Hand-over after the visit to the server maker.

They need a 1U hot-swap redundant power supply. Two sit at the back of each rack server and share the load, so that a technician can change one while the machine runs, without tools. Volume is 100,000 a year; works cost at most 45 dollars.

**Power:** 100 to 240 V through an IEC C14 inlet, 10 A. One module alone must give 700 W at 12 V, within 5%, plus 5 V, 3 A standby whenever mains is present. It rides through a 10 ms mains gap. A dead module must neither load the 12 V bus nor let exhaust back in. IEC 62368-1 applies; no 12 mm finger may reach live or turning parts.

**Air:** the server's fans don't serve the bay. Take air of up to 40 °C from inside the server and exhaust it to the aisle, at most 20 K warmer.

**Bay**, from its mouth and floor: 76.6 mm wide, 340 deep, 41 high for the first 66 and 39.3 beyond. The left wall has a slot 8 long, 7 high and 3 deep; it starts 12 behind the mouth, centred 33.4 up. At the back a connector, 60 wide and 9 high, takes a 1.6 mm card edge 50 wide, ending 334.5 from the mouth, underside 4 above the floor: 19 positions at 2.54, with a 1.5 key slot in the middle.

**Handling:** stowed, nothing stands more than 20 mm into the aisle except the cord's plug, whose grip is up to 27 wide and 20 high. The grip for pulling must not be usable with the cord in. It takes 100 N. A locked module holds 150 N, three times a cord's pull, and releases with under 15 N. Mass at most 1.5 kg.

**Our shop:** moulding, machining, painting, winding, board assembly, presses and welding in house; castings, springs, extrusions, rubber, turned parts, die-cut sheet and plating from regular suppliers.

**Design reasoning**

**What one module has to carry**

1. *Rating.* 700 W is 58.3 A. When one module dies, the other carries the server alone, so I design for 59 A: 12 x 59 + 5 x 3 = 723 W. I allow 85 W of loss. At 100 V the input is (723 + 85) / 100 = 8.1 A, inside the inlet's 10 A.

2. *Air.* 85 W at 15 K rise needs 85 / (1.13 x 1005 x 15) = 0.005 m³/s, or 5 l/s, with air at 40 °C. A 40 x 40 x 28 fan gives 23 CFM (10.9 l/s) in free air, but whether 5 l/s remain behind the grilles and parts isn't shown: their pressure drop has to be set against the fan's curve.

**Finding room for a 40 mm fan in a 40 mm case**

3. *Fan at the front, beside the inlet.* Behind its step the bay is only 39.3 mm high, so a 40 mm fan can't stand at the rear. In front, the fan and the 27.2 mm inlet body take 67.2 of the 74.4 mm between the walls. The fan draws air from the rear grille past the heat sinks and blows it into the aisle. It runs from the 12 V bus, so it also turns in a dead module, unless the fan itself has failed.

4. *Sheet cut away above and below the fan.* With 0.8 mm sheet on both faces, a 40.4 mm case has 38.8 mm inside. I open the floor and the cover there and close both openings with 0.125 mm film on the fan. Over the films it is 40.25 mm.

**A case that fills the bay**

5. *Folded steel channel and cover.* An extruded aluminium tube needs thicker walls, and every window in it has to be machined; the cost aim rules that out. Galvanised steel comes finished from a progressive die. Base and cover have about 76,000 mm² of sheet: at 0.8 mm that is 0.48 kg. At 1.2 mm they would add 0.24 kg and take an estimated 1.3 kg module past 1.5.

6. *Flush outside.* The cover drops from 40.4 to 38.8 mm between 62 and 65 mm from the front, ahead of the bay's step. Behind that the base walls step inwards, so the cover's skirts lie over them within 76 mm. All rivets and case screws are countersunk.

7. *Hooks on the left, screws on the right.* Five hooks lanced from the left skirt slide 4 mm into L-slots. Three screws on the right and two on top finish the job. The hooks add no piece and save a row of screws.

8. *Ears at the back.* The walls run on to 336 mm, 1.5 past the card edge, and shield the gold fingers when the module is set down.

**From mains to 12 V in one line**

9. *Order of the stages.* Inlet, filter, boost stage, bulk capacitor, transformer, rectifiers and card edge follow each other from front to back, so mains and output copper meet only around the barrier. The layout keeps 6.4 mm between them.

10. *Upright cards.* Control, boost control and standby circuits stand on three cards. Laid flat, their 6,460 mm² would lengthen the 70 mm board by 92 mm, which the bay doesn't have.

11. *Bulk capacitor.* A 30 mm can, 470 µF at 450 V, lies under the cover with 2.1 mm to its liner. From 390 down to 320 V it gives ½ x 0.00047 x (390² − 320²) = 11.7 J, or 15 ms at 780 W; 12 ms if it is 20% low.

12. *Conversion.* A phase-shifted full bridge drives a 24:1:1 transformer, and MOSFETs rectify. The controller senses the 12 V ahead of the ORing MOSFETs, which open on reverse current, so a dead module loads the bus only with its fan. A separate flyback makes standby.

13. *59 A on bars.* Each half winding carries 59 / √2 = 42 A. Board copper of 0.1 mm, 9 mm wide, would see 47 A/mm². Copper bars 1 mm thick see 4.7, so six are soldered flat to the board.

14. *Heat sinks.* Twelve moulded power devices sit on three extruded sinks with fins along the air's way. The boost sink takes 2 x 4.25 + 3.5 + 13.5 = 25.5 W. I estimate 1.6 K/W, so 41 K above its air.

**Locked in the bay, released by a thumb**

15. *One leaf as hinge, spring and carrier.* A sliding bolt needs guides and a coil spring. A 0.7 mm stainless spring leaf riveted inside the left wall replaces both. Its catch stands 2.3 mm out. A stroke of 7.5° about a root 21 mm behind the catch's peak draws it in by 21 x sin 7.5° = 2.7 mm. The panel's notch ends the stroke.

16. *Holding 150 N.* The catch sits 13 mm above the middle of the leaf's arm. The arm sees 150 x 13 / (0.7 x 10.5² / 6) = 152 MPa edgewise, plus 20 in compression.

**A grip that waits for the cord**

17. *Folding handle.* A fixed bow with 20 mm for fingers and a 2.5 mm bar exceeds the 20 mm overhang. A folding U lies under the plug and swings out 90°, to 23.5 mm of finger room, or 21 in front of the inlet's flange. With the cord in, the bar meets the plug's grip and can't swing out.

18. *Handle strength.* With 100 N spread over 50 mm of an 11 x 2.5 mm bar, the moment is 50 x 35.25 − 50 x 12.5 = 1,138 Nmm, or 99 MPa. Aluminium 5052-H32 yields at 160 or more. Pegs on the legs stop it on the steel ears; wave washers hold it where it is put.

**How the pieces are made at 100,000 a year**

- Base, cover, panel: progressive dies, with drawn collars for the threads.
- Handle and leaf: progressive dies; the handle is then anodised.
- Catch: die-cast zinc, with pins riveted over the leaf. Thumb tab: moulded PC-ABS V0, with its mark sunk in the same shot.
- Liners, films, labels: steel-rule dies.
- Busbars: stamped and tinned copper. Sinks: two extruded sections, sawn, drilled and tapped.
- Boards: reflowed and wave soldered.
- Bought: fan, C14 inlet, lamp, wound parts, capacitors, semiconductors, headers, rivets, screws, standoffs.

**Assembly, from the channel upwards**

1. Press the standoffs into the base; rivet in the panel.
2. Join catch and tab to the leaf; rivet the leaf to the wall.
3. Fit inlet, lamp and fan, then the handle over its wave washers.
4. Screw down the earth lug; lay in the tray liner.
5. Lower the finished board and slide it forward onto its eight standoffs. The hole nearest the card edge on the right is 3.2 mm instead of 3.5 and locates it. Connect and clip the leads.
6. Stick the top liner into the cover; lower the cover, slide it forward, screw it down; add films and labels.

**Check against the brief**

- 700 W at 12 V within 5%, and standby: designed for 708 W and 3 A; to be tested.
- Inlet current: met, 8.1 A by calculation.
- Sharing the load: not shown; how two modules balance their currents has still to be worked out. Changing one needs only thumb and handle, no tools.
- 10 ms gap: 12 ms with a low capacitor, but only about 10.4 from the trough of the mains ripple; to be tested. If it falls short, the capacitor must be larger. The power-good signal warns only about 5 ms ahead.
- Dead module, bus and air: missed on the bus, and for air if the fan has failed; with the fan turning, air is to be tested. Its fan still takes up to 7 W from the bus, so "no load" is missed. Before release, either the server maker allows these 7 W, or the fan must be fed ahead of the ORing MOSFETs and a flap must keep the exhaust out; the air flow and room that it costs have still to be worked out. For a failed fan the flap is needed in any case. The model has neither this feed nor a flap.
- Insulation to IEC 62368-1: to be tested. The weak spot is on the mains side, where creepage falls to 1.8 mm under the standby switcher's package; if a short circuit there proves unsafe, the switcher needs a wider package.
- 12 mm finger: met; the largest grille hole is 6.6 mm square.
- Exhaust 20 K: designed for 15; to be tested. The bridge rectifier, at 13.5 W, is the hottest device.
- Bay: met, 76 of 76.6 mm wide, 40.4 of 41 and 38.9 of 39.3 high with labels, 336 of 340 deep. The card edge is 50 wide, 4 up and ends at 334.5, as asked. The module has 0.3 mm of play before the catch holds it.
- Overhang: met, 17 mm at the ears.
- Plug's grip: met, with 1.5 mm to the handle's leg and bar and 1.1 mm at the bend between them.
- Grip blocked by the cord: met. The latch itself isn't blocked, so someone could still release it and drag the module by its cord. A mark on the thumb tab therefore tells the technician to unplug the cord first: a plug drawn off its inlet, 7.8 mm long and sunk 0.35 mm into the face that the thumb presses.
- 100 N pull and 150 N hold: to be tested.
- Release: estimated 6 to 8 N; to be tested. The leaf's slit end reaches an estimated 800 MPa against a yield of 965; if repeated strokes leave it bent, its arm must be longer.
- Mass: estimated 1.3 kg; to be weighed.
- 45 dollars: not costed; all pieces and the assembly have to be priced before release. Stamped steel, the hooks and the one-piece leaf serve it.
- The standby stage relies on a transformer with at most 2% leakage; more overheats its suppressor.

design.py (build123d, millimetres) builds the pieces and their assembly, and ends with product, the parts list, where each made piece names the folder of its shop programs. Its other words: bodies: what moves as one, the first standing still; joins: how the copies of a body hold; joints: a tree, each at 0 in the pose drawn; holds_by: the pair that keeps a setting, or hand, or load; stops: copies that meet at the end of a range; cables: drawn only; order: each copy with the way it comes from, and how far; show: about six seconds of the product at work; part_of: the larger machine; limbs: a latch, tab or flap that bends as part of its piece; yearly: how many are made in a year; spec: the ratings, loads, sizes and flows of such a product; tools: tool points with their payload. Part 1 of 2:

FILE: design.py
"""1U hot-swap server power supply: 100-240 V in, 12 V 59 A and 5 V 3 A out."""
import math

from build123d import *


# Case: x = 0 is its middle, y = 0 the front face, z = 0 the underside
W, LENGTH, H_FRONT, H_REAR = 76, 325, 40.4, 38.8
T, R = 0.8, 0.8  # sheet and inside bend radius
RELIEF, PLAY = 1, 0.1
OUT, IN = W / 2, W / 2 - T  # outer and inner face of a wall
STEP_Y, STEP_RUN = 62, 3  # the cover steps down here
WALL_END, SKIRT_Y, SKIRT_Z = 66, 68, 30
JOGGLE_RUN, WALL_TOP, SKIRT_PLAY = 1.5, 37, 0.2  # the walls step in behind the skirts, the left one with play
GUIDE_L, GUIDE_H, GUIDE_LIP = 11, 20, 4  # rear ears that lead into the bay
EAR_L, EAR_H = 17, 11  # front ears of the handle
SEAM_Z, SIDE_SCREWS = 33.6, (100, 190, 317)
HOOKS, HOOK_W, HOOK_L, COVER_SLIDE = range(90, 311, 55), 3, 7.5, 4  # lanced from the left skirt, they slide into L-slots and behind the wall
HOOK_H = 2 * T + SKIRT_PLAY + PLAY
TOP_SCREWS, TAB_W, TAB_L = ((-33, 50), (-10.5, 5)), 9, 9
SLOTS, SLOT_PITCH, SLOT_W, SLOT_TOP, SLOT_Z, GRILLE_Z = 14, 5, 3.2, 3.5, 13, 10
COLLAR_H, SCREW_HOLE, SCREW_HEAD, CONE = 1, 3.3, 5, 120

# Front panel
FLANGE_L, PANEL_RIVET_Y, PANEL_RIVET_Z = 10, 5.5, (6.5, 33.7)
CELL, CELL_PITCH, GRILLE_D = 6.6, 7.8, 40
INLET_X, INLET_Z, INLET_CUT, INLET_FLANGE = -19, 16, (27.5, 20), 2.5
LAMP_X, LAMP_Z, LAMP_HOLE, VENT_X, VENT_D = -17.5, 32, 4, -10.5, 3.5
RIVET_D, PIVOT_D, RIVET_HEAD = 2.5, 3, 1.6  # the head is this factor wider

# Fan
FAN, FAN_DEPTH, FAN_PITCH, FAN_HUB, FAN_BORE = 40, 28, 32, 23, 38
FAN_X, FAN_Z, FAN_SCREW, FAN_SCREW_HEAD, FAN_SCREW_L = 15.5, H_FRONT / 2, 4, 6, 10
FILM_X, FILM_Y, FILM_T = -5, 30, 0.125  # the case is cut away above the fan, and below it

# Handle
PIVOT_Y, PIVOT_Z, HANDLE_W, HANDLE_T, HANDLE_Z, WASHER_GAP = -8.5, 19.5, 11, 2.5, 2, 0.7
SHOULDER_D, SHOULDER_HEAD, PIVOT_HOLE = 4, 5.5, 4.15  # the rivet's shoulder sets the wave washer's gap
WAVE_D, WAVE_BORE, WAVE_T, WAVE_FREE = 9, 4.3, 0.1, 1  # a light washer, so that a fingertip swings the handle
PEG_D, PEG_H, PEG_BACK, PEG_DOWN = 2.5, 1.4, 2.5, 7.4  # a peg on each leg meets its ear at both ends of the swing

# Latch
LEAF_T, LEAF_R, LEAF_OFF = 0.7, 2.8, 0.8
LEAF_RIVETS, LEAF_RIVET_Z, PAD_Y, PAD_Z = (31.5, 39.5), 34.5, (27.5, 53), (30.5, 37.5)
ARM_Z, SLIT_Y = (15, 25.5), 42  # the springing arm leaves the pad's rear end and runs forward under it
ROOT_Y, PLATE_Y, PLATE_Z, PLATE_W, WEB_Y = 34, 21, 39.3, 7.5, 11.2
CATCH_Y, CATCH_L, CATCH_W, CATCH_OUT, TOE, TAIL = 12.3, 6.3, 5.2, 2.3, 1.9, 1.2  # CATCH_OUT stands out of the wall
CATCH_PINS, CATCH_PIN_D, CATCH_HEAD, DRAFT = (1.5, 5.5), 1.8, (2.7, 0.7), 2
WINDOW_Y, WINDOW_Z, STROKE = (11.5, 19), (30.4, 36.4), 7.5  # stroke in degrees about the root
THUMB_X, THUMB_Y, THUMB_Z, THUMB, TAB_SCREW_L = -29, -4, 33.8, (11.4, 8.5, 8.4), 5
WEB_X = -IN + LEAF_OFF + LEAF_T / 2
PLATE_X = WEB_X + LEAF_T / 2 + LEAF_R + 0.3
NOTCH_X = PLATE_X - 0.3, PLATE_X + PLATE_W + ROOT_Y * math.tan(math.radians(STROKE)) + PLAY
CATCH_AT = Plane((LEAF_OFF - IN, CATCH_Y, sum(WINDOW_Z) / 2), x_dir=(0, 1, 0), z_dir=(-1, 0, 0)).location

# Labels and liners
LABEL_T, LINER_T, LINER_H = 0.1, 0.25, 27
RATING, BAR_CODE, DOT_D = (60, 112), (25, 35), 12
RATING_AT, BAR_CODE_AT, DOT_AT = (0, 173), (16.5, 98.5), (-24, 107)

PCB, BOARD_W, BOARD_Y, BOARD_Z = 1.6, 70, 35, 4
TOP = BOARD_Z + PCB
FINGERS, FINGER_PITCH, TONGUE_W, TONGUE_L, KEY_W, KEY_L = 9, 2.54, 50, 9.5, 1.5, 7  # a power land left of the key, fingers right of it
EARTH_SCREW, EARTH_Z, SPRING_WASHER, FLAT_WASHER = 3.5, 6, (6.2, 3.1, 0.8), (6, 3.2, 0.5)
CLINCH_HOLE = {3: 4.2, EARTH_SCREW: 5.4}  # for thin-sheet standoffs M3 and M3.5
MOUNTS, EARTH = ((-28, 40), (29, 73), (-29, 140), (30, 147), (-29, 208), (24, 242), (-29, 319), (29, 319)), (-14, 29)
MOUNT_HOLES = [3.5] * (len(MOUNTS) - 1) + [3.2]  # the last locates the card edge
LEAD_L, LEAD_PLAY = 2.8, 0.3
SPINE, FIN_T, FIN_PITCH, FINS = 4, 1.2, 4.2, 7
DEVICE_Z, DEVICE_PITCH, TAB_T, BRIDGE_T, LEG_X, CRANK_X = 18, 12, 2.7, 3.6, 3, 7.5
FIN_Z = [DEVICE_Z + (k - FINS / 2) * FIN_PITCH for k in range(FINS)]
PIN_D, PIN_DEPTH, SINK_Z = 2, 5, FIN_Z[0] - FIN_T / 2  # the pins' collars hold the sinks off the board, for creepage
SEATS, SINK_PINS = [(k - 1.5) * DEVICE_PITCH for k in range(4)], (-DEVICE_PITCH, DEVICE_PITCH)
PFC_SEATS, PFC_PINS = [-19, *[k * DEVICE_PITCH - 1 for k in range(3)]], (-6, 17)  # bridge, two boost switches, boost diode
# Sinks: length, fins, roof, seats of the devices, and holes from below; the PFC sink's middle one takes a thermistor
SWITCH_SINK_SIZES, PFC_SINK_SIZES = (50, 6, 16, SEATS, SINK_PINS), (64, 17, 8, PFC_SEATS, (*PFC_PINS, 0))
OUTPUT_CAPS, CAP_PITCH = [(-28 + 11 * k, 292) for k in range(3)], 5
CLIP_Z, CLIP, CLIPS = 33.5, 6.5, ((IN, 45), (IN - T, 125))  # they keep the fan's and lamp's leads off the mains parts
HEADER_Z, CARD_X = 4, 1.5  # from a header's foot to the holes and the face of its card
PLUGS = {"mains": (-13, 44), "fan": (31, 157), "lamp": (31, 166.5)}


def row(count, pitch, d, x=0):
    return [(x, (k - (count - 1) / 2) * pitch, d) for k in range(count)]


# Leads of the parts that are soldered in: x, y, diameter
LEADS = {
    "Line choke": [(-4.5, -7, 1.2), (4.5, -7, 1.2), (-4.5, 7, 1.2), (4.5, 7, 1.2)],
    "Relay": [(-6.5, -4, 1.2), (-6.5, 4, 1.2), (6.5, -4, 0.7), (6.5, 4, 0.7)],
    "Boost choke": row(2, 16, 1.4),
    "Bulk capacitor": [(-5, -25, 1), (5, -25, 1)],
    "Gate transformer": [*row(2, 2.54, 0.6, 4.3), *[(-4.3, y, 0.6) for y in (-6.5, -4, 4, 6.5)]],
    "Current transformer": [*row(2, 6, 1, -4.3), *row(2, 6, 0.6, 4.3)],
    "Resonant choke": [(5, 0, 1.2), (-5, 0, 1.2)],
    "Main transformer": [(-8, -14, 1.2), (8, -14, 1.2), (7, 14, 3), (-13, 14, 3), (-3, 14, 3)],
    "Output choke": row(2, 13, 3.2),
    "Standby transformer": [*row(4, 5, 0.6, -7.5), *row(2, 5, 0.8, 7.5)],
    "Bridge rectifier": row(4, 5.08, 1.1, LEG_X),
    "Mosfet": [(LEG_X, -2.54, 0.9), (CRANK_X, 0, 0.9), (LEG_X, 2.54, 0.9)],
    "Boost diode": row(2, 5.08, 0.9, LEG_X),
    "Signal header": row(8, 2.54, 0.7),
    "Power header": row(3, 5.08, 1),
    "Sink pin": [(0, 0, PIN_D)],
    "Thermistor": row(2, 2.54, 0.5),
}
# Upright cards: place on the main board, length, height, header and the headers' places along the card
CARDS = {
    "Control board": (Pos(31.5, 242), 138, 25, "Signal header", (-56, -28, 28, 56)),
    "PFC board": (Pos(31.5, 117.5), 46, 21, "Signal header", (-10.5, 10.5)),
    "Standby board": (Pos(-30.5, 248) * Rot(Z=180), 68, 30, "Power header", (24, -11)),
}
CARD_FACE = Plane((CARD_X + PCB, 0, 0), x_dir=(0, -1, 0), z_dir=(-1, 0, 0)).location
STANDBY_TRANSFORMER = Pos(-6, 12)
PFC_SINK, BRIDGE_SINK, OUTPUT_SINK = Pos(18, 121), Pos(7, 180), Pos(18, 282) * Rot(Z=180)
# Places on the main board, with the leads of each piece
PLACES = {
    "Line choke": [Pos(-14, 73), Pos(12, 73)],
    "Relay": [Pos(24.5, 46)],
    "Boost choke": [Pos(-20, 122)],
    "Bulk capacitor": [Pos(-20, 179)],
    "Gate transformer": [Pos(23.5, 168), Pos(23.5, 192)],
    "Current transformer": [Pos(23.5, 214)],
    "Resonant choke": [Pos(-2, 213)],
    "Main transformer": [Pos(1, 238)],
    "Output choke": [Pos(-15.5, 274)],
    "Bridge rectifier": [PFC_SINK * Pos(Y=PFC_SEATS[0])],
    "Mosfet": [*[PFC_SINK * Pos(Y=y) for y in PFC_SEATS[1:3]], *[sink * Pos(Y=y) for sink in (BRIDGE_SINK, OUTPUT_SINK) for y in SEATS]],
    "Boost diode": [PFC_SINK * Pos(Y=PFC_SEATS[3])],
    "Sink pin": [sink * Pos(-SPINE / 2, y) for sink, ys in ((PFC_SINK, PFC_PINS), (BRIDGE_SINK, SINK_PINS), (OUTPUT_SINK, SINK_PINS)) for y in ys],
    "Thermistor": [PFC_SINK * Pos(-SPINE / 2)],
    **{kind: [at * Pos(Y=y) for at, _, _, header, ys in CARDS.values() if header == kind for y in ys] for kind in ("Signal header", "Power header")},
}
# Busbars of the 59 A path, soldered flat on the board, the last on top and the others underneath: net, amperes and outline
BAR_T, BAR_Y = 1, 247.5
BARS = {
    "Short winding bar": ("END_A", 42, [(3.3, BAR_Y), (12.3, BAR_Y), (12.3, 278.5), (3.3, 278.5)]),
    "Long winding bar": ("END_B", 42, [(-6.7, BAR_Y), (2.3, BAR_Y), (2.3, 279.5), (12.3, 279.5), (12.3, 302.5), (3.3, 302.5), (3.3, 293.5), (-6.7, 283.5)]),
    "Tap bar": ("TAP", 59, [(-24, BAR_Y), (-7.7, BAR_Y), (-7.7, 272), (-24, 272)]),
    "Shunt bar": ("SHUNT_P", 59, [(-25.5, 276), (-8.5, 276), (-8.5, 294), (0, 294), (0, 301), (-25.5, 301)]),
    "Return bar": ("GND", 59, [(17, 258), (30, 258), (30, 311), (19, 322), (-1, 322), (-1, 324), (-24, 324), (-24, 309.5), (13, 309.5), (17, 305.5)]),
    "Output bar": ("+12V", 59, [(-24, 314.5), (0, 314.5), (0, 324), (-24, 324)]),
}

UP, DOWN = (Align.CENTER, Align.CENTER, Align.MIN), (Align.CENTER, Align.CENTER, Align.MAX)


def facing(x, y, z, way):
    return Plane((x, y, z), z_dir=way).location


def front(y):
    """Sketch plane with x and z as its axes; it extrudes toward the front."""
    return Plane.XZ.offset(-y)


def bent(*points, t=T, r=R):
    """Section of bent sheet along a centre line."""
    line = [Vector(point) for point in points]
    normals = [(b - a).normalized().rotate(Axis.Z, 90) for a, b in zip(line, line[1:])]
    corners = list(zip([normals[0], *normals], [*normals, normals[-1]]))
    left, right = [[p + (a + b) * side * t / 2 / (1 + a.dot(b)) for p, (a, b) in zip(line, corners)] for side in (1, -1)]
    with BuildSketch() as section:
        Polygon(*right, *reversed(left), align=None)
        for k, (a, b) in enumerate(corners[1:-1], 1):
            for corner, inside in ((left[k], a.cross(b).Z > 0), (right[k], a.cross(b).Z < 0)):
                fillet(section.vertices().sort_by_distance(corner)[0], r if inside else r + t)
    return section.sketch


def patch(us, vs, r=0):
    """Rectangle between two pairs of limits."""
    with BuildSketch() as sketch:
        with Locations((sum(us) / 2, sum(vs) / 2)):
            Rectangle(abs(us[1] - us[0]), abs(vs[1] - vs[0]))
        if r:
            fillet(sketch.vertices(), r)
    return sketch.sketch


def collar():
    """Extruded M3 collar behind a sheet whose near face is z = 0."""
    with BuildPart() as ring:
        Cylinder((3 + T) / 2, T + COLLAR_H, align=DOWN)
    return ring.part


def sunk(d):
    return d / 2 / math.tan(math.radians(CONE / 2))


def countersink(hole, head):
    """What a countersunk hole takes out of a sheet whose outer face is z = 0."""
    with BuildPart() as tool:
        Cylinder(hole / 2, T, align=DOWN)
        Cone(hole / 2, head / 2, sunk(head - hole), align=DOWN)
    return tool.part


def in_wall(side, y, z, depth=0):
    return facing(side * (OUT - depth), y, z, (side, 0, 0))


PANEL_RIVETS = [in_wall(side, PANEL_RIVET_Y, z) for side in (-1, 1) for z in PANEL_RIVET_Z]
LATCH_RIVETS = [in_wall(-1, y, LEAF_RIVET_Z) for y in LEAF_RIVETS]
PIVOTS = [in_wall(side, PIVOT_Y, PIVOT_Z) for side in (-1, 1)]
COVER_SCREWS = [*[Pos(x, y, H_FRONT) for x, y in TOP_SCREWS], *[in_wall(1, y, SEAM_Z) for y in SIDE_SCREWS]]
COLLARS = [at * Pos(Z=-T) for at in COVER_SCREWS]  # the second is in the panel, the others in the base
BASE_COLLARS = [COLLARS[0], *COLLARS[2:]]
COVER_HOOKS = [in_wall(-1, y - HOOK_L / 2, SEAM_Z) for y in HOOKS]
LEG_FACES = [facing(side * (IN - WASHER_GAP - HANDLE_T), 0, 0, (-side, 0, 0)) for side in (-1, 1)]  # inner faces, in the handle's own frame
HANDLE_PEGS = [Pos(0, PEG_BACK, -PEG_DOWN) * at for at in LEG_FACES]
FAN_AT = facing(FAN_X, T, FAN_Z, (0, 1, 0))
FAN_SCREWS = [facing(FAN_X + x, 0, FAN_Z + z, (0, -1, 0)) for x in (-FAN_PITCH / 2, FAN_PITCH / 2) for z in (-FAN_PITCH / 2, FAN_PITCH / 2)]


def make_base():
    mid, joggle = OUT - T / 2, SKIRT_Z - 0.4
    tab_y = TOP_SCREWS[0][1]
    with BuildPart() as base:
        with BuildSketch(front(WALL_END + RELIEF)):
            add(bent((-mid, H_FRONT), (-mid, T / 2), (mid, T / 2), (mid, H_FRONT)))
        extrude(amount=WALL_END + RELIEF + EAR_L)
        left, right = [[(mid, T / 2), (mid, joggle - JOGGLE_RUN), (mid - step, joggle), (mid - step, WALL_TOP)] for step in (T + SKIRT_PLAY, T)]
        with BuildSketch(front(LENGTH + GUIDE_L)):
            add(bent(*[(-x, z) for x, z in reversed(left)], *right))
        extrude(amount=LENGTH + GUIDE_L - WALL_END - RELIEF)
        with BuildSketch(Plane.YZ) as side:  # outline of both walls; their tops ramp down with the cover
            heel, nose, top = PIVOT_Y + PEG_BACK + PEG_D / 2, PIVOT_Z - PEG_BACK + PEG_D / 2, PIVOT_Z + EAR_H / 2
            slit, low = joggle - JOGGLE_RUN - 1.5, PIVOT_Z - PEG_DOWN - PEG_D / 2
            Polygon((RELIEF, 0), (LENGTH + GUIDE_L, 0), (LENGTH + GUIDE_L, GUIDE_H), (LENGTH, GUIDE_H), (LENGTH, WALL_TOP), (WALL_END + RELIEF, WALL_TOP),
                    (WALL_END + RELIEF, slit), (WALL_END, slit), (WALL_END, H_REAR - 0.5), (STEP_Y, H_FRONT), (RELIEF, H_FRONT), (RELIEF, top), (-EAR_L, top),
                    (-EAR_L, nose), (heel, nose), (heel, low), (RELIEF, low), align=None)
            fillet(side.vertices().sort_by_distance((-EAR_L, top))[0], 4.5)
            with Locations((PIVOT_Y, PIVOT_Z)):
                Circle(EAR_H / 2 - PLAY)
            fillet(side.vertices().filter_by(lambda v: v.Y > T and (v.X > LENGTH + T or v.Y > WALL_TOP + T)), 1)
            fillet(side.vertices().filter_by(lambda v: abs(v.Y - slit) < 0.01 or v.X < 0 and v.Y < PIVOT_Z), 0.4)
        extrude(amount=OUT, both=True, mode=Mode.INTERSECT)
        with BuildSketch():  # floor: open under the fan and the card edge, holes for the standoffs
            add(patch((FILM_X, W), (-1, FILM_Y), 1))
            add(patch((GUIDE_LIP - OUT, OUT - GUIDE_LIP), (LENGTH, LENGTH + 2 * GUIDE_L), 1))
            with Locations(*MOUNTS):
                Circle(CLINCH_HOLE[3] / 2)
            with Locations(EARTH):
                Circle(CLINCH_HOLE[EARTH_SCREW] / 2)
        extrude(amount=T + R + 0.4, mode=Mode.SUBTRACT)
        with BuildSketch(Plane.YZ.offset(-OUT)):  # left wall: catch window, tab relief, L-slots
            add(patch(WINDOW_Y, WINDOW_Z, 0.4))
            add(patch((tab_y - TAB_W / 2 - RELIEF, tab_y + TAB_W / 2 + RELIEF), (WALL_TOP, H_FRONT + 1), 0.4))
            for y in HOOKS:
                half, rear = HOOK_W / 2 + PLAY, y + COVER_SLIDE + 0.5
                add(patch((y - HOOK_H - 0.5, rear), (SEAM_Z - half, SEAM_Z + half), 0.5))
                add(patch((rear - 2 * half, rear), (SEAM_Z, H_FRONT)))
        extrude(amount=2 * T + SKIRT_PLAY, mode=Mode.SUBTRACT)
        with BuildSketch(front(tab_y)):
            add(bent((-mid, WALL_TOP), (-mid, H_FRONT - 1.5 * T), (TAB_L - OUT, H_FRONT - 1.5 * T)))
        extrude(amount=TAB_W / 2, both=True)
        with Locations(*BASE_COLLARS):
            add(collar())
            Hole(3 / 2, T + COLLAR_H)
        for places, d in ((PANEL_RIVETS + LATCH_RIVETS, RIVET_D), (PIVOTS, PIVOT_D)):
            with Locations(*places):
                add(countersink(d + PLAY, RIVET_HEAD * d), mode=Mode.SUBTRACT)
    return base.part


def make_cover(hooks=HOOKS):
    mid, low = OUT - T / 2, H_REAR - T / 2
    edge, rear = IN - T - 2 * PLAY, LENGTH - T - R - 0.4
    with BuildPart() as cover:
        with BuildSketch(Plane.YZ):
            add(bent((0, H_FRONT - T / 2), (STEP_Y, H_FRONT - T / 2), (STEP_Y + STEP_RUN, low), (LENGTH - T / 2, low), (LENGTH - T / 2, GRILLE_Z)))
        extrude(amount=IN - PLAY, both=True)
        with BuildSketch():  # fan cut-out, and reliefs beside the skirts
            add(patch((FILM_X, W), (-1, FILM_Y), 0.5))
            for side in (-1, 1):
                add(patch((side * (edge - 0.4), side * W), (SKIRT_Y - RELIEF, LENGTH + 1), 0.4))
        extrude(amount=H_FRONT, mode=Mode.SUBTRACT)
        with BuildSketch(front(rear)):
            add(bent((-mid, SKIRT_Z), (-mid, low), (mid, low), (mid, SKIRT_Z)))
        extrude(amount=rear - SKIRT_Y)
        with BuildSketch(Plane.XY.offset(H_REAR)):  # the slots run over the rear edge and down the grille
            with Locations((0, LENGTH)), GridLocations(SLOT_PITCH, 0, SLOTS, 1):
                RectangleRounded(SLOT_W, 2 * SLOT_TOP, 1)
        extrude(amount=-2 * (T + R), mode=Mode.SUBTRACT)
        with BuildSketch(front(LENGTH)):
            with GridLocations(SLOT_PITCH, 0, SLOTS, 1):
                add(patch((-SLOT_W / 2, SLOT_W / 2), (SLOT_Z, H_REAR - T), 1))
        extrude(amount=T, mode=Mode.SUBTRACT)
        with Locations(*COVER_SCREWS):
            add(countersink(SCREW_HOLE, SCREW_HEAD), mode=Mode.SUBTRACT)
        for y in hooks:
            with BuildSketch(Plane.YZ.offset(-OUT)):
                add(patch((y - HOOK_L, y + T), (SEAM_Z - HOOK_W / 2, SEAM_Z + HOOK_W / 2)))
            extrude(amount=T, mode=Mode.SUBTRACT)
            with BuildSketch(Plane.XY.offset(SEAM_Z)):
                add(bent((-mid, y + T), (-mid, y), (HOOK_H - mid, y - HOOK_H), (HOOK_H - mid, y - HOOK_L + HOOK_H * (math.sqrt(2) - 1)), r=PLAY))
            extrude(amount=HOOK_W / 2, both=True)
    return cover.part

def make_front_panel():
    mid, flat, foot, top = IN - T / 2, IN - T - R - 0.4, T + R + 2 * PLAY, H_FRONT - T
    tab_x = TOP_SCREWS[1][0]
    with BuildSketch() as grille:
        with GridLocations(CELL_PITCH, CELL_PITCH, 5, 5):
            Rectangle(CELL, CELL)
        Circle(GRILLE_D / 2, mode=Mode.INTERSECT)
        with GridLocations(4 * CELL_PITCH, 4 * CELL_PITCH, 2, 2):
            Rectangle(CELL_PITCH, CELL_PITCH, mode=Mode.SUBTRACT)
        fillet(grille.vertices(), 0.5)
    with BuildPart() as panel:
        with BuildSketch(Plane.XY.offset(foot)):
            add(bent((-mid, FLANGE_L), (-mid, T / 2), (mid, T / 2), (mid, FLANGE_L)))
        extrude(amount=top - foot)
        with BuildSketch(front(T)):
            add(patch((-flat, flat), (0, top), 0.5))
            add(patch((FILM_X + PLAY, flat), (0, H_FRONT), 0.5))
        extrude(amount=T)
        with BuildSketch(front(T)):
            with Locations((FAN_X, FAN_Z)):
                add(grille.sketch)
            with Locations((INLET_X, INLET_Z)):
                RectangleRounded(*INLET_CUT, 2)
            with Locations((LAMP_X, LAMP_Z)):
                Circle(LAMP_HOLE / 2)
            with Locations((VENT_X, LAMP_Z)):
                Circle(VENT_D / 2)
            add(patch(NOTCH_X, (PLATE_Z - LEAF_T - 0.6, H_FRONT + 1), 0.4))  # its right end stops the latch
            add(patch((tab_x - TAB_W / 2 - RELIEF, tab_x + TAB_W / 2 + RELIEF + PLAY), (WALL_TOP + 0.4, H_FRONT + 1), 0.4))
        extrude(amount=T, mode=Mode.SUBTRACT)
        with BuildSketch(Plane.YZ.offset(tab_x)):
            add(bent((T / 2, WALL_TOP), (T / 2, top - T / 2), (TAB_L, top - T / 2)))
        extrude(amount=TAB_W / 2, both=True)
        with Locations(COLLARS[1]):
            add(collar())
            Hole(3 / 2, T + COLLAR_H)
        with Locations(*FAN_SCREWS):
            add(countersink(FAN_SCREW + 0.3, FAN_SCREW_HEAD), mode=Mode.SUBTRACT)
        with Locations(*PANEL_RIVETS):
            Hole((RIVET_D + PLAY) / 2, 2 * T)
    return panel.part


def make_handle():
    """Origin on the pivots' axis. The rivets' heads lie flush, to leave room for the mains plug."""
    leg, bar = IN - WASHER_GAP - HANDLE_T / 2, HANDLE_Z + HANDLE_T / 2 - PIVOT_Z
    with BuildPart() as handle:
        with BuildSketch(Plane.XZ):
            add(bent((-leg, HANDLE_W / 2), (-leg, bar), (leg, bar), (leg, HANDLE_W / 2), t=HANDLE_T, r=HANDLE_T))
        extrude(amount=HANDLE_W / 2, both=True)
        fillet(handle.edges().filter_by(Axis.X).group_by(Axis.Z)[-1], 4.5)
        with Locations(*LEG_FACES):
            Hole(PIVOT_HOLE / 2, HANDLE_T)
            add(countersink(PIVOT_HOLE, SHOULDER_HEAD), mode=Mode.SUBTRACT)
        with Locations(*HANDLE_PEGS):  # half-sheared
            Cylinder(PEG_D / 2, HANDLE_T + PEG_H, align=DOWN)
            Cylinder(PEG_D / 2, PEG_H, align=DOWN, mode=Mode.SUBTRACT)
    return handle.part


def make_latch():
    """A leaf that carries the catch, stiffened by a plate that leads out through the panel."""
    pad_x, plate, joggle = -IN + LEAF_T / 2, PLATE_Z - LEAF_T / 2, ROOT_Y + 4
    leaf = dict(t=LEAF_T, r=LEAF_R)
    with BuildPart() as latch:
        with BuildSketch(Plane.XY.offset(ARM_Z[0])):  # stepped off the wall to make room for the catch's foot
            add(bent((pad_x, SLIT_Y), (pad_x, joggle), (WEB_X, ROOT_Y + 1), (WEB_X, PLATE_Y), **leaf))
        extrude(amount=ARM_Z[1] - ARM_Z[0])
        with BuildSketch(Plane.YZ.offset(-IN)):
            add(patch(PAD_Y, PAD_Z, 1))
            add(patch((joggle + 0.6, PAD_Y[1]), (ARM_Z[0], LEAF_RIVET_Z)))
            add(patch((PLATE_Y, SLIT_Y), (ARM_Z[1], PAD_Z[0]), 2.4), mode=Mode.SUBTRACT)
        extrude(amount=LEAF_T)
        with BuildSketch(front(PLATE_Y)):
            add(bent((WEB_X, ARM_Z[0]), (WEB_X, plate), (PLATE_X + PLATE_W, plate), **leaf))
        extrude(amount=PLATE_Y - WEB_Y)
        fillet(latch.edges().filter_by(Axis.X).group_by(Axis.Z)[0].sort_by(Axis.Y)[0], 8)
        fillet(latch.edges().filter_by(Axis.X).group_by(Axis.Z)[0].sort_by(Axis.Y)[-1], 2)
        fillet(latch.edges().filter_by(Axis.X).sort_by_distance((WEB_X, PLATE_Y, ARM_Z[1]))[0], 2)
        with BuildSketch(Plane.YZ.offset(PLATE_X)):
            add(bent((PLATE_Y, plate), (THUMB_Y + LEAF_T / 2, plate), (THUMB_Y + LEAF_T / 2, THUMB_Z - 3.4), **leaf))
        extrude(amount=PLATE_W)
        with Locations(*LATCH_RIVETS):
            Hole((RIVET_D + PLAY) / 2, T + LEAF_T)
        with Locations(*[CATCH_AT * Pos(x) for x in CATCH_PINS]):
            Hole((CATCH_PIN_D + PLAY) / 2, LEAF_T)
        with Locations(facing(THUMB_X, THUMB_Y, THUMB_Z, (0, -1, 0))):
            Hole(2.4 / 2, 2 * LEAF_T)
    return latch.part


def make_catch(head=CATCH_HEAD):
    """Square face at x = 0, ramp behind it. Its toe bears on the wall when the module is pulled; two pins are riveted over the leaf."""
    top = LEAF_OFF + T + CATCH_OUT
    with BuildPart() as catch:
        with BuildSketch():
            add(patch((-TOE, CATCH_L + TAIL), (-CATCH_W / 2, CATCH_W / 2), 0.5))
        extrude(amount=LEAF_OFF, taper=DRAFT)
        with BuildSketch(Plane.XY.offset(LEAF_OFF)):
            add(patch((0, CATCH_L), (PLAY - CATCH_W / 2, CATCH_W / 2 - PLAY)))
        extrude(amount=top - LEAF_OFF, taper=DRAFT)
        with BuildSketch(Plane.XZ):
            Polygon((CATCH_L, LEAF_OFF), (CATCH_L, top), (0.7, top), align=None)
        extrude(amount=CATCH_W, both=True, mode=Mode.SUBTRACT)
        for x in CATCH_PINS:
            with Locations((x, 0)):
                Cone(CATCH_PIN_D / 2, (CATCH_PIN_D + PLAY / 2) / 2, LEAF_T, align=DOWN)
            with Locations((x, 0, -LEAF_T)):
                Cone(0.92 * head[0] / 2, head[0] / 2, head[1], align=DOWN)
    return catch.part


def make_thumb_tab():
    """Origin at the mouth of its screw hole; the slanted face takes the thumb."""
    wide, deep, high = THUMB
    right, seat = wide / 2 - 0.65, PLATE_X - THUMB_X
    with BuildPart() as tab:
        for y, left, draft in ((LEAF_T, right - wide, 0), (-1.5, right - wide + PLAY, PLAY), (-deep, right - 4.6, 0.8)):
            with BuildSketch(front(y)):
                add(patch((left, right - draft), (draft - high / 2, high / 2 - draft), 1.6))
        loft(ruled=True)
        with BuildSketch(front(LEAF_T)):  # groove for the latch's end
            add(patch((seat - PLAY, seat + PLATE_W + PLAY), (-high, high)))
        extrude(amount=LEAF_T, mode=Mode.SUBTRACT)
        with Locations(facing(0, 0, 0, (0, 1, 0))):
            Cone(1.7 / 2, 1.8 / 2, TAB_SCREW_L + PLAY, align=DOWN, mode=Mode.SUBTRACT)
        slant = (wide - 4.6 - PLAY, 1.5 - deep, 0)
        with BuildSketch(Plane((right - (wide + 4.6 - PLAY) / 2, -(deep + 1.5) / 2 - 1, 0), x_dir=slant, z_dir=(slant[1], -slant[0], 0))):  # mark: a plug drawn off its inlet
            for us, vs in (((-3.8, -2.6), (-1.6, 1.6)), ((-1.4, 0.2), (0.5, 1.1)), ((-1.4, 0.2), (-1.1, -0.5)), ((0, 2.2), (-1.5, 1.5)), ((2, 4), (-0.3, 0.3))):
                add(patch(us, vs))
        extrude(amount=1.5, dir=(0, 1, 0), mode=Mode.SUBTRACT)  # from 1 mm ahead of the face, along the mould's pull
    return tab.part


def make_sheet(size, t, r):
    with BuildPart() as sheet:
        with BuildSketch():
            RectangleRounded(*size, r)
        extrude(amount=t)
    return sheet.part


def make_fan_film():
    return make_sheet((IN - FILM_X - 2 * PLAY, FILM_Y - RELIEF - PLAY), FILM_T, 1)


def make_rating_label():
    return make_sheet(RATING, LABEL_T, 1.5)


def make_code_label():
    return make_sheet(BAR_CODE, LABEL_T, 1.5)


def make_dot_label():
    with BuildPart() as dot:
        Cylinder(DOT_D / 2, LABEL_T, align=UP)
    return dot.part


def make_top_liner():
    return make_sheet((BOARD_W, LENGTH - SKIRT_Y - 2 * SLOT_TOP), LINER_T, 2)


def make_tray_liner():
    side, floor = IN - LINER_T / 2, T + LINER_T / 2
    with BuildPart() as liner:
        with BuildSketch(front(LENGTH)):
            add(bent((-side, LINER_H), (-side, floor), (side, floor), (side, LINER_H), t=LINER_T))
        extrude(amount=LENGTH - BOARD_Y + 1)
        with Locations(*MOUNTS):
            Hole(5 / 2)
        with BuildSketch(Plane.YZ.offset(-IN)):  # room for the latch's arm
            add(patch((0, PAD_Y[1] + 1), (ARM_Z[0] - 1, H_FRONT), 1))
        extrude(amount=LINER_T, mode=Mode.SUBTRACT)
    return liner.part


def sink_section(fin, roof):
    """x = 0 is the face for the devices; the two top fins also reach over them."""
    with BuildSketch() as section:
        add(patch((-SPINE, 0), (FIN_Z[0], FIN_Z[-1])))
        for k, z in enumerate(FIN_Z):
            add(patch((-SPINE - fin, roof if k >= FINS - 2 else 0), (z - FIN_T / 2, z + FIN_T / 2)))
        fillet(section.vertices(), 0.5)
    return section.sketch


def make_sink(long, fin, roof, seats, pins):
    with BuildPart() as sink:
        with BuildSketch(Plane.XZ):
            add(sink_section(fin, roof))
        extrude(amount=long / 2, both=True)
        with Locations(*[facing(0, y, DEVICE_Z, (1, 0, 0)) for y in seats]):
            Hole(3 / 2, SPINE)
        with Locations(*[(-SPINE / 2, y, SINK_Z) for y in pins]):
            Hole(PIN_D / 2, PIN_DEPTH + 0.5)
    return sink.part


def make_pfc_sink():
    return make_sink(*PFC_SINK_SIZES)


def make_switch_sink():
    return make_sink(*SWITCH_SINK_SIZES)


def holes(kind, at):
    """x, y and diameter of the board's holes for one piece."""
    return [(*tuple((at * Pos(x, y)).position)[:2], d + LEAD_PLAY) for x, y, d in LEADS[kind]]


def card_holes(name, k):
    """The same for a card's header k."""
    header, ys = CARDS[name][3:]
    return [(-ys[k] - y, HEADER_Z, d + LEAD_PLAY) for _, y, d in LEADS[header]]


def main_outline():
    tip = LENGTH + TONGUE_L
    with BuildSketch() as outline:
        add(patch((-BOARD_W / 2, BOARD_W / 2), (BOARD_Y, LENGTH + 1)))
        add(patch((-TONGUE_W / 2, TONGUE_W / 2), (LENGTH, tip)))
        with Locations((0, tip)):
            SlotOverall(2 * KEY_L, KEY_W, rotation=90, mode=Mode.SUBTRACT)
        fillet(outline.vertices().filter_by(lambda v: abs(v.X) > KEY_W or v.Y > tip - PLAY), 1)
    return outline.sketch


def card_outline(name):
    length, height = CARDS[name][1:3]
    return patch((-length / 2, length / 2), (0, height), 1)


def make_board(outline, drills, t=PCB):
    with BuildPart() as board:
        with BuildSketch():
            add(outline)
            for d in {d for _, _, d in drills}:
                with Locations(*[(x, y) for x, y, size in drills if size == d]):
                    Circle(d / 2, mode=Mode.SUBTRACT)
        extrude(amount=t)
    return board.part


def lead_holes():
    return [hole for kind, places in PLACES.items() for at in places for hole in holes(kind, at)]


def make_main_board():
    return make_board(main_outline(), lead_holes() + [(*at, d) for at, d in zip(MOUNTS, MOUNT_HOLES)])


def bar_outline(name):
    with BuildSketch() as outline:
        Polygon(*BARS[name][2], align=None)
        if name == "Return bar":  # a finger to each rectifier's source
            for x, y, _ in [holes("Mosfet", at)[2] for at in PLACES["Mosfet"][-4:]]:
                add(patch((x - 1.8, x + 3), (y - 2, y + 2)))
        if name == "Shunt bar":  # a window round the middle capacitor's leads
            x, y = OUTPUT_CAPS[1]
            add(patch((x - 2, x + 2), (y - CAP_PITCH - 2, y + 2)), mode=Mode.SUBTRACT)
        fillet(outline.vertices(), 0.6)
    return outline.sketch


def make_bar(name):
    """The heavy leads pass through it and are soldered to it."""
    outline = bar_outline(name)
    return make_board(outline, [(x, y, d) for x, y, d in lead_holes() if outline.face().is_inside((x, y))], BAR_T)


def make_card(name, more=()):
    return make_board(card_outline(name), [*more, *[hole for k in range(len(CARDS[name][4])) for hole in card_holes(name, k)]])


def make_control_board():
    return make_card("Control board")


def make_pfc_board():
    return make_card("PFC board")


def make_standby_board():
    return make_card("Standby board", holes("Standby transformer", STANDBY_TRANSFORMER))


# Bought parts. Those on a board stand on z = 0
def leads(kind, height=0.5):
    with BuildPart() as wires:
        for x, y, d in LEADS[kind]:
            with Locations((x, y, -LEAD_L)):
                Cylinder(d / 2, LEAD_L + height, align=UP)
    return wires.part


def make_block(kind, *size):
    """A cased or taped part."""
    with BuildPart() as block:
        Box(*size, align=UP)
        fillet(block.edges().filter_by(Axis.Z), 1)
        add(leads(kind))
    return block.part


def make_ring_choke(kind, d, wide, turn=0):
    """A wound ring that stands on its base plate."""
    with BuildPart() as choke:
        with Locations(Rot(Z=turn)):
            Box(0.8 * d, wide + 2, 1.5, align=UP)
        with Locations(Rot(Z=turn) * Pos(Z=d / 2 + 1) * Rot(X=90)):
            Cylinder(d / 2, wide)
            Hole(d / 6)
        fillet(choke.edges().filter_by(GeomType.CIRCLE).filter_by(lambda e: e.is_closed), d / 8)
        add(leads(kind))
    return choke.part


def make_transformer():
    """A PQ32/25 core pair on its coil former."""
    wide, deep, high, foot = 32, 22, 25.5, 2.5
    with BuildPart() as part:
        Box(wide, 34, foot, align=UP)
        with Locations((0, 0, foot)):
            Box(wide, deep, high, align=UP)
        with Locations((0, 0, foot + high / 2)):
            Cylinder(26.5 / 2, 16)
        add(leads("Main transformer"))
    return part.part


def make_bulk_capacitor():
    d, long = 30, 45
    with BuildPart() as can:
        with Locations(Pos(Z=d / 2) * Rot(X=90)):
            Cylinder(d / 2, long)
        fillet(can.edges().filter_by(GeomType.CIRCLE), 1.5)
        add(leads("Bulk capacitor", d / 2 + 0.6))
        with Locations(*[facing(x, y - 0.6, d / 2, (0, 1, 0)) for x, y, _ in LEADS["Bulk capacitor"]]):
            Cylinder(0.8, 4, align=UP)
    return can.part


def make_to220(kind):
    """Fully moulded TO-220F, which needs no pad and lies on thermal grease; x = 0 is its sink's face. A MOSFET's drain leg is cranked forward for creepage."""
    foot = DEVICE_Z - 12.6
    with BuildPart() as device:
        with BuildSketch(Plane.XZ):
            add(patch((0, TAB_T), (foot, DEVICE_Z + 3.3)))
            add(patch((0, 4.6), (foot, DEVICE_Z - 3.4)))
        extrude(amount=5.1, both=True)
        with Locations(facing(0, 0, DEVICE_Z, (1, 0, 0))):
            Hole(3.2 / 2)
        for x, y, d in LEADS[kind]:
            with BuildSketch(front(y)):
                add(bent((LEG_X, foot), (LEG_X, 3.5), (x, 2.5), (x, -LEAD_L), t=0.5, r=0.3) if x > LEG_X else patch((x - 0.25, x + 0.25), (-LEAD_L, foot)))
            extrude(amount=d / 2, both=True)
    return device.part


def make_bridge_rectifier():
    """It lies on thermal grease."""
    with BuildPart() as bridge:
        with BuildSketch(Plane.YZ):
            add(patch((-11, 11), (DEVICE_Z - 14, DEVICE_Z + 4.5), 1))
            with Locations((0, DEVICE_Z)):
                Circle(3.4 / 2, mode=Mode.SUBTRACT)
        extrude(amount=BRIDGE_T)
        add(leads("Bridge rectifier", DEVICE_Z - 13))
    return bridge.part


def make_header(kind):
    with BuildPart() as header:
        Box(2.5, 2 * LEADS[kind][-1][1] + 2.5, 2.5, align=UP)
        for _, y, d in LEADS[kind]:
            with BuildSketch(front(y)):
                add(bent((0, -LEAD_L), (0, HEADER_Z), (CARD_X + PCB + 0.7, HEADER_Z), t=0.85 * d, r=0.3))
            extrude(amount=0.425 * d, both=True)
    return header.part


def make_sink_pin():
    with BuildPart() as pin:
        add(leads("Sink pin"))
        Cylinder(3.2 / 2, SINK_Z, align=UP)
        Cylinder((PIN_D + PLAY) / 2, SINK_Z + PIN_DEPTH, align=UP)  # over the knurl
    return pin.part


def make_thermistor():
    """Its bead stands in a hole of the sink, in thermal glue."""
    with BuildPart() as probe:
        add(make_block("Thermistor", 2.4, 4.4, 2))
        Cylinder((PIN_D - PLAY) / 2, SINK_Z + PIN_DEPTH, align=UP)
    return probe.part


def make_cable_clip():
    """x = 0 is its sticky face."""
    with BuildPart() as clip:
        with BuildSketch(Plane.XZ):
            add(patch((-CLIP, 0), (-CLIP / 2, CLIP / 2), 0.5))
            with Locations((-CLIP / 2, 0)):
                Circle(4.5 / 2, mode=Mode.SUBTRACT)
                Rectangle(1, CLIP, align=(Align.CENTER, Align.MIN), mode=Mode.SUBTRACT)
        extrude(amount=5, both=True)
    return clip.part


def make_fan_frame():
    """Air leaves through z = 0, past the struts."""
    with BuildPart() as frame:
        with BuildSketch(Plane.XY, Plane.XY.offset(FAN_DEPTH - 4)):
            RectangleRounded(FAN, FAN, 3.4)
        extrude(amount=4)
        Cylinder(FAN / 2 - 0.2, FAN_DEPTH, align=UP)
        with GridLocations(FAN_PITCH, FAN_PITCH, 2, 2):  # ribs round the screw holes
            Cylinder(7.6 / 2, FAN_DEPTH, align=UP)
        Hole(FAN_BORE / 2)
        with Locations((0, 0, 2 * LABEL_T)):
            Cylinder(FAN_HUB / 2, 3, align=UP)
        with Locations((0, 0, 1.2)), PolarLocations(0, 2, 45):
            Box(FAN_BORE + 1, 1.5, 2, align=UP)
        with GridLocations(FAN_PITCH, FAN_PITCH, 2, 2):
            Hole(3.4 / 2)
    return frame.part


def make_fan_rotor():
    low, high = 3.7, FAN_DEPTH - 1
    with BuildPart() as rotor:
        with Locations((0, 0, (low + high) / 2)), PolarLocations(15, 5):
            Box(12, 0.9, 22, rotation=(35, 0, 0))
        with Locations((0, 0, low)):
            Cylinder(FAN_BORE / 2 - 0.5, high - low, align=UP, mode=Mode.INTERSECT)
            Cylinder(FAN_HUB / 2, high - low, align=UP)
    return rotor.part


def make_fan_label():
    with BuildPart() as label:
        with Locations((0, 0, LABEL_T)):
            Cylinder(FAN_HUB / 2, LABEL_T, align=UP)
    return label.part


def make_inlet():
    """IEC 60320 C14, earth pin down; z = 0 is the panel's face."""
    floor, back = INLET_FLANGE - 17, 16
    wide, high = INLET_CUT
    with BuildPart() as inlet:
        with BuildSketch():
            RectangleRounded(30.5, 26, 2)
        extrude(amount=INLET_FLANGE)
        with BuildSketch():
            RectangleRounded(wide - 0.3, high - 0.3, 2.2)
        extrude(amount=-back)
        with BuildSketch(Plane.XY.offset(floor)) as recess:
            Rectangle(24.25, 16.3)
            chamfer(recess.vertices().group_by(Axis.Y)[0], 4.5)
            fillet(recess.vertices().group_by(Axis.Y)[-1], 2)
        extrude(amount=17, mode=Mode.SUBTRACT)
        for x, y, long in ((-7, 2, 12), (7, 2, 12), (0, -2, 15)):
            with Locations((x, y, floor)):
                Box(2, 4, long, align=UP)
            with Locations((x, y, -back)):
                Box(0.8, 4.8, 7, align=DOWN)
        with BuildSketch(Plane.YZ):  # snaps above and below
            Polygon((high / 2 - 0.5, -T), (high / 2 - 0.5, -7), (high / 2 + 0.6, -T), align=None)
            mirror(about=Plane.YZ)
        extrude(amount=4, both=True)
    return inlet.part


def make_lamp_holder():
    with BuildPart() as holder:
        with BuildSketch(Plane.XZ):
            bore, neck = 1.5, LAMP_HOLE / 2 - 0.05
            Polygon((bore, -5), (neck, -5), (neck + 0.35, -T), (neck, -T), (neck, 0), (2.6, 0), (2.4, 0.7), (bore, 0.7), align=None)
        revolve(axis=Axis.Z)
    return holder.part


def make_lamp():
    with BuildPart() as lamp:
        with Locations((0, 0, 1.2)):
            Cylinder(1.5, 6.2, align=DOWN)
        fillet(lamp.edges().sort_by(Axis.Z)[-1], 1.4)
        with Locations((-0.9, 0, -5), (0.9, 0, -5)):
            Box(0.5, 0.5, 5, align=DOWN)
    return lamp.part

def make_flat_screw(d, head, long, hole):
    """Small countersunk head with a cross recess; z = 0 is its top."""
    with BuildPart() as screw:
        Cone(hole / 2, head / 2, sunk(head - hole), align=DOWN)
        Cylinder(d / 2, long, align=DOWN)
        with BuildSketch():
            Rectangle(0.85 * d, 0.6)
            Rectangle(0.6, 0.85 * d)
        extrude(amount=-1.2, taper=8, mode=Mode.SUBTRACT)
    return screw.part


def make_pan_screw(d, long, head, high):
    with BuildPart() as screw:
        Cylinder(head / 2, high, align=UP)
        fillet(screw.edges().sort_by(Axis.Z)[-1], high / 2)
        Cylinder(d / 2, long, align=DOWN)
        with BuildSketch(Plane.XY.offset(high)):
            Rectangle(d, 0.6)
            Rectangle(0.6, d)
        extrude(amount=-high / 2, mode=Mode.SUBTRACT)
    return screw.part

def make_rivet(d, grip, bore):
    """Countersunk tubular rivet, as set; z = 0 is its head's face."""
    with BuildPart() as rivet:
        Cone((d + PLAY) / 2, RIVET_HEAD * d / 2, sunk(RIVET_HEAD * d - d - PLAY), align=DOWN)
        Cylinder(d / 2, grip, align=DOWN)
        with Locations((0, 0, -grip)):
            Cylinder(0.8 * d, 0.5, align=DOWN)
        Hole(bore / 2)
    return rivet.part


def make_shoulder_rivet():
    """z = 0 is the ear's outer face, into which its tenon is flared."""
    long = T + WASHER_GAP + HANDLE_T
    with BuildPart() as rivet:
        Cone((PIVOT_D + PLAY) / 2, RIVET_HEAD * PIVOT_D / 2, sunk(RIVET_HEAD * PIVOT_D - PIVOT_D - PLAY), align=DOWN)
        Cylinder(PIVOT_D / 2, T, align=DOWN)
        with Locations((0, 0, -long)):
            Cylinder(SHOULDER_D / 2, long - T, align=UP)
            Cone(SHOULDER_HEAD / 2, PIVOT_HOLE / 2, sunk(SHOULDER_HEAD - PIVOT_HOLE), align=UP)
        Hole(1.8 / 2, T)
    return rivet.part


def make_ring(outside, bore, high):
    with BuildPart() as ring:
        Cylinder(outside / 2, high, align=UP)
        Hole(bore / 2)
    return ring.part


def make_wave_washer():
    """Three waves, at their free height; z = 0 lies midway between the crests."""
    rise, turns = (WAVE_FREE - WAVE_T) / 2, [math.radians(a) for a in range(0, 360, 10)]
    rims = [Edge.make_spline([(d / 2 * math.cos(a), d / 2 * math.sin(a), rise * math.cos(3 * a) - WAVE_T / 2) for a in turns], periodic=True) for d in (WAVE_BORE, WAVE_D)]
    with BuildPart() as washer:
        extrude(Face.make_surface_from_curves(*rims), amount=WAVE_T, dir=(0, 0, 1))
    return washer.part


def make_standoff(size, high):
    with BuildPart() as standoff:
        Cylinder(CLINCH_HOLE[size] / 2 - 0.02, high, align=UP)
        Cylinder((CLINCH_HOLE[size] + PLAY) / 2, T, align=UP)
        Hole(size / 2)
    return standoff.part


def make_earth_lug():
    with BuildPart() as lug:
        with BuildSketch():
            Circle(3.3)
            add(patch((-7, 0), (-1.6, 1.6)))
            Circle(3.7 / 2, mode=Mode.SUBTRACT)
        extrude(amount=0.8)
        with Locations(facing(-6, 0, 1.6, (-1, 0, 0))):
            Cylinder(2.1, 9, align=UP)
    return lug.part


def on_board(kind):
    return [Pos(Z=TOP) * at for at in PLACES[kind]]


def card_at(name):
    return Pos(Z=TOP) * CARDS[name][0] * CARD_FACE


def on_panel(x, z):
    return Plane.XZ.location * Pos(x, z)


if __name__ == "__main__":
    film_at = Pos((IN + FILM_X) / 2, (FILM_Y + RELIEF - PLAY) / 2)
    mosfets, sinks = on_board("Mosfet"), [Pos(Z=TOP) * at for at in (PFC_SINK, BRIDGE_SINK, OUTPUT_SINK)]
    to220s = mosfets + on_board("Boost diode")
    device_seats = [at * facing(t, 0, DEVICE_Z, (1, 0, 0)) for places, t in ((to220s, TAB_T), (on_board("Bridge rectifier"), BRIDGE_T)) for at in places]
    board_seats, on_washer = [Pos(*at, TOP) for at in MOUNTS], Pos(Z=FLAT_WASHER[2] + SPRING_WASHER[2])
    below = Pos(Z=BOARD_Z - BAR_T)
    assembly = Compound(children=[
        Location() * make_base(),  # Base-1
        Location() * make_cover(),  # Cover-1
        Location() * make_front_panel(),  # Front panel-1
        Pos(0, PIVOT_Y, PIVOT_Z) * make_handle(),  # Handle-1
        Location() * make_latch(),  # Latch leaf-1
        CATCH_AT * make_catch(),  # Catch-1
        Pos(THUMB_X, THUMB_Y, THUMB_Z) * make_thumb_tab(),  # Thumb tab-1
        facing(THUMB_X, THUMB_Y + LEAF_T, THUMB_Z, (0, 1, 0)) * make_pan_screw(2.2, TAB_SCREW_L, 4.2, 1.8),  # Tab screw-1
        *[film_at * Pos(Z=z) * make_fan_film() for z in (FAN_Z - FAN / 2 - FILM_T, FAN_Z + FAN / 2)],  # Fan film
        Pos(*RATING_AT, H_REAR) * make_rating_label(),  # Rating label-1
        Pos(*BAR_CODE_AT, H_REAR) * make_code_label(),  # Code label-1
        Pos(*DOT_AT, H_REAR) * make_dot_label(),  # Dot label-1
        Pos(0, (LENGTH + SKIRT_Y - SLOT_TOP) / 2, H_REAR - T - LINER_T) * make_top_liner(),  # Top liner-1
        Location() * make_tray_liner(),  # Tray liner-1
        FAN_AT * make_fan_frame(),  # Fan frame-1
        FAN_AT * make_fan_rotor(),  # Fan rotor-1
        FAN_AT * make_fan_label(),  # Fan label-1
        on_panel(INLET_X, INLET_Z) * make_inlet(),  # Inlet-1
        on_panel(LAMP_X, LAMP_Z) * make_lamp_holder(),  # Lamp holder-1
        on_panel(LAMP_X, LAMP_Z) * make_lamp(),  # Lamp-1
        *[at * make_flat_screw(FAN_SCREW, FAN_SCREW_HEAD, FAN_SCREW_L, FAN_SCREW + 0.3) for at in FAN_SCREWS],  # Fan screw
        *[at * make_flat_screw(3, SCREW_HEAD, 4, SCREW_HOLE) for at in COVER_SCREWS],  # Cover screw
        *[at * make_rivet(RIVET_D, 2 * T, 1.9) for at in PANEL_RIVETS],  # Panel rivet
        *[at * make_rivet(RIVET_D, T + LEAF_T, 1.9) for at in LATCH_RIVETS],  # Latch rivet
        *[at * make_shoulder_rivet() for at in PIVOTS],  # Pivot rivet
        *[at * Pos(Z=-T - WASHER_GAP / 2) * make_wave_washer() for at in PIVOTS],  # Wave washer
        *[Pos(*at) * make_standoff(3, BOARD_Z) for at in MOUNTS],  # Standoff
        *[at * on_washer * make_pan_screw(3, 6, 5.6, 2.4) for at in board_seats],  # Board screw
        *[at * make_ring(*FLAT_WASHER) for at in device_seats + board_seats],  # Flat washer
        *[at * Pos(Z=FLAT_WASHER[2]) * make_ring(*SPRING_WASHER) for at in device_seats + board_seats],  # Spring washer
        *[Pos(x, y, CLIP_Z) * make_cable_clip() for x, y in CLIPS],  # Cable clip
        Pos(*EARTH) * make_standoff(EARTH_SCREW, EARTH_Z),  # Earth standoff-1
        Pos(*EARTH, EARTH_Z) * make_ring(7, 3.7, 0.5),  # Toothed washer-1
        Pos(*EARTH, EARTH_Z + 0.5) * make_earth_lug(),  # Earth lug-1
        Pos(*EARTH, EARTH_Z + 1.3) * make_pan_screw(EARTH_SCREW, 6, 7, 2.6),  # Earth screw-1
        Pos(Z=BOARD_Z) * make_main_board(),  # Main board-1
        below * make_bar("Short winding bar"),  # Short winding bar-1
        below * make_bar("Long winding bar"),  # Long winding bar-1
        below * make_bar("Tap bar"),  # Tap bar-1
        below * make_bar("Shunt bar"),  # Shunt bar-1
        below * make_bar("Return bar"),  # Return bar-1
        Pos(Z=TOP) * make_bar("Output bar"),  # Output bar-1
        card_at("Control board") * make_control_board(),  # Control board-1
        card_at("PFC board") * make_pfc_board(),  # PFC board-1
        card_at("Standby board") * make_standby_board(),  # Standby board-1
        card_at("Standby board") * Pos(Z=PCB) * STANDBY_TRANSFORMER * make_block("Standby transformer", 21, 21, 15),  # Standby transformer-1
        *[at * make_header("Signal header") for at in on_board("Signal header")],  # Signal header
        *[at * make_header("Power header") for at in on_board("Power header")],  # Power header
        sinks[0] * make_pfc_sink(),  # PFC heat sink-1
        *[at * make_switch_sink() for at in sinks[1:]],  # Switch heat sink
        *[at * make_sink_pin() for at in on_board("Sink pin")],  # Sink pin
        on_board("Thermistor")[0] * make_thermistor(),  # Thermistor-1
        *[at * on_washer * make_pan_screw(3, 8, 5.6, 2.4) for at in device_seats],  # Device screw
        *[at * make_to220("Mosfet") for at in mosfets[:2]],  # Boost MOSFET
        *[at * make_to220("Mosfet") for at in mosfets[2:6]],  # Bridge MOSFET
        *[at * make_to220("Mosfet") for at in mosfets[6:]],  # Rectifier MOSFET
        to220s[-1] * make_to220("Boost diode"),  # Boost diode-1
        on_board("Bridge rectifier")[0] * make_bridge_rectifier(),  # Bridge rectifier-1
        *[at * make_ring_choke("Line choke", 24, 11, 90) for at in on_board("Line choke")],  # Line choke
        on_board("Relay")[0] * make_block("Relay", 19, 12, 16),  # Relay-1
        on_board("Boost choke")[0] * make_ring_choke("Boost choke", 29, 18),  # Boost choke-1
        on_board("Bulk capacitor")[0] * make_bulk_capacitor(),  # Bulk capacitor-1
        *[at * make_block("Gate transformer", 11, 16, 12) for at in on_board("Gate transformer")],  # Gate transformer
        on_board("Current transformer")[0] * make_block("Current transformer", 11, 10, 12),  # Current transformer-1
        on_board("Resonant choke")[0] * make_ring_choke("Resonant choke", 23, 10),  # Resonant choke-1
        on_board("Main transformer")[0] * make_transformer(),  # Main transformer-1
        on_board("Output choke")[0] * make_ring_choke("Output choke", 25, 16),  # Output choke-1
    ])


def made(folder, material, finish, **more):
    return {"folder": folder, "material": material, "finish": finish, **more}


def bought(name, finish, material, grams, **more):
    return {"bought": name, "finish": finish, "material": material, "grams": grams, **more}


def thread(male, d, pitch, start, end):
    return [{"male": male, "d": d, "pitch": pitch, "from": [0, 0, start], "to": [0, 0, end]}]


def copies(name, count, first=1):
    return [f"{name}-{k}" for k in range(first, first + count)]


def put(names, way, travel=50):
    return {"put": [names] if isinstance(names, str) else names, "from": way, "travel": travel}


def wire(d, colour, *through):
    return {"d": d, "finish": colour + " rubber", "through": [["case", list(point), list(way)] for point, way in through]}


STEEL, FAN_NAME = "galvanised steel DX51D", "axial fan 40 x 40 x 28, 12 V 7 W, 23 CFM, 340 Pa, ball bearings, ribbed frame, four wires"
LAMP_NAME = "green and amber LED 3 mm, two leads, in a snap-in holder, 10 mA"
ABOVE, BELOW, LEFT, RIGHT, AHEAD, BEHIND = (0, 0, 1), (0, 0, -1), (-1, 0, 0), (1, 0, 0), (0, -1, 0), (0, 1, 0)
DEVICES = [*copies("Boost MOSFET", 2), *copies("Bridge MOSFET", 4), *copies("Rectifier MOSFET", 4), "Boost diode-1", "Bridge rectifier-1"]
SINKS = {"PFC heat sink-1": (0, 1, 10, 11), "Switch heat sink-1": range(2, 6), "Switch heat sink-2": range(6, 10)}  # and the DEVICES on each
HEADERS = {"Control board-1": copies("Signal header", 4), "PFC board-1": copies("Signal header", 2, 5), "Standby board-1": copies("Power header", 2)}
BUSBARS = [name + "-1" for name in BARS]
HEAVY = ["Boost choke-1", "Bulk capacitor-1", "Resonant choke-1", "Main transformer-1", "Output choke-1"]  # these are also bedded in silicone
WOUND = [*HEAVY, *copies("Line choke", 2), "Relay-1", *copies("Gate transformer", 2), "Current transformer-1"]
LABELS = ["Rating label-1", "Code label-1", "Dot label-1"]
TAB_Y, MAINS, FAN_PLUG, LAMP_PLUG = 23, *PLUGS.values()


def clipped(dx, dz):
    """A lead's way through the clips, and past the cover's screw between them."""
    first, second = [(x - CLIP / 2 + dx, y, CLIP_Z + dz) for x, y in CLIPS]
    return [(point, BEHIND) for point in (first, (32 + dx, SIDE_SCREWS[0], CLIP_Z + dz), second)]
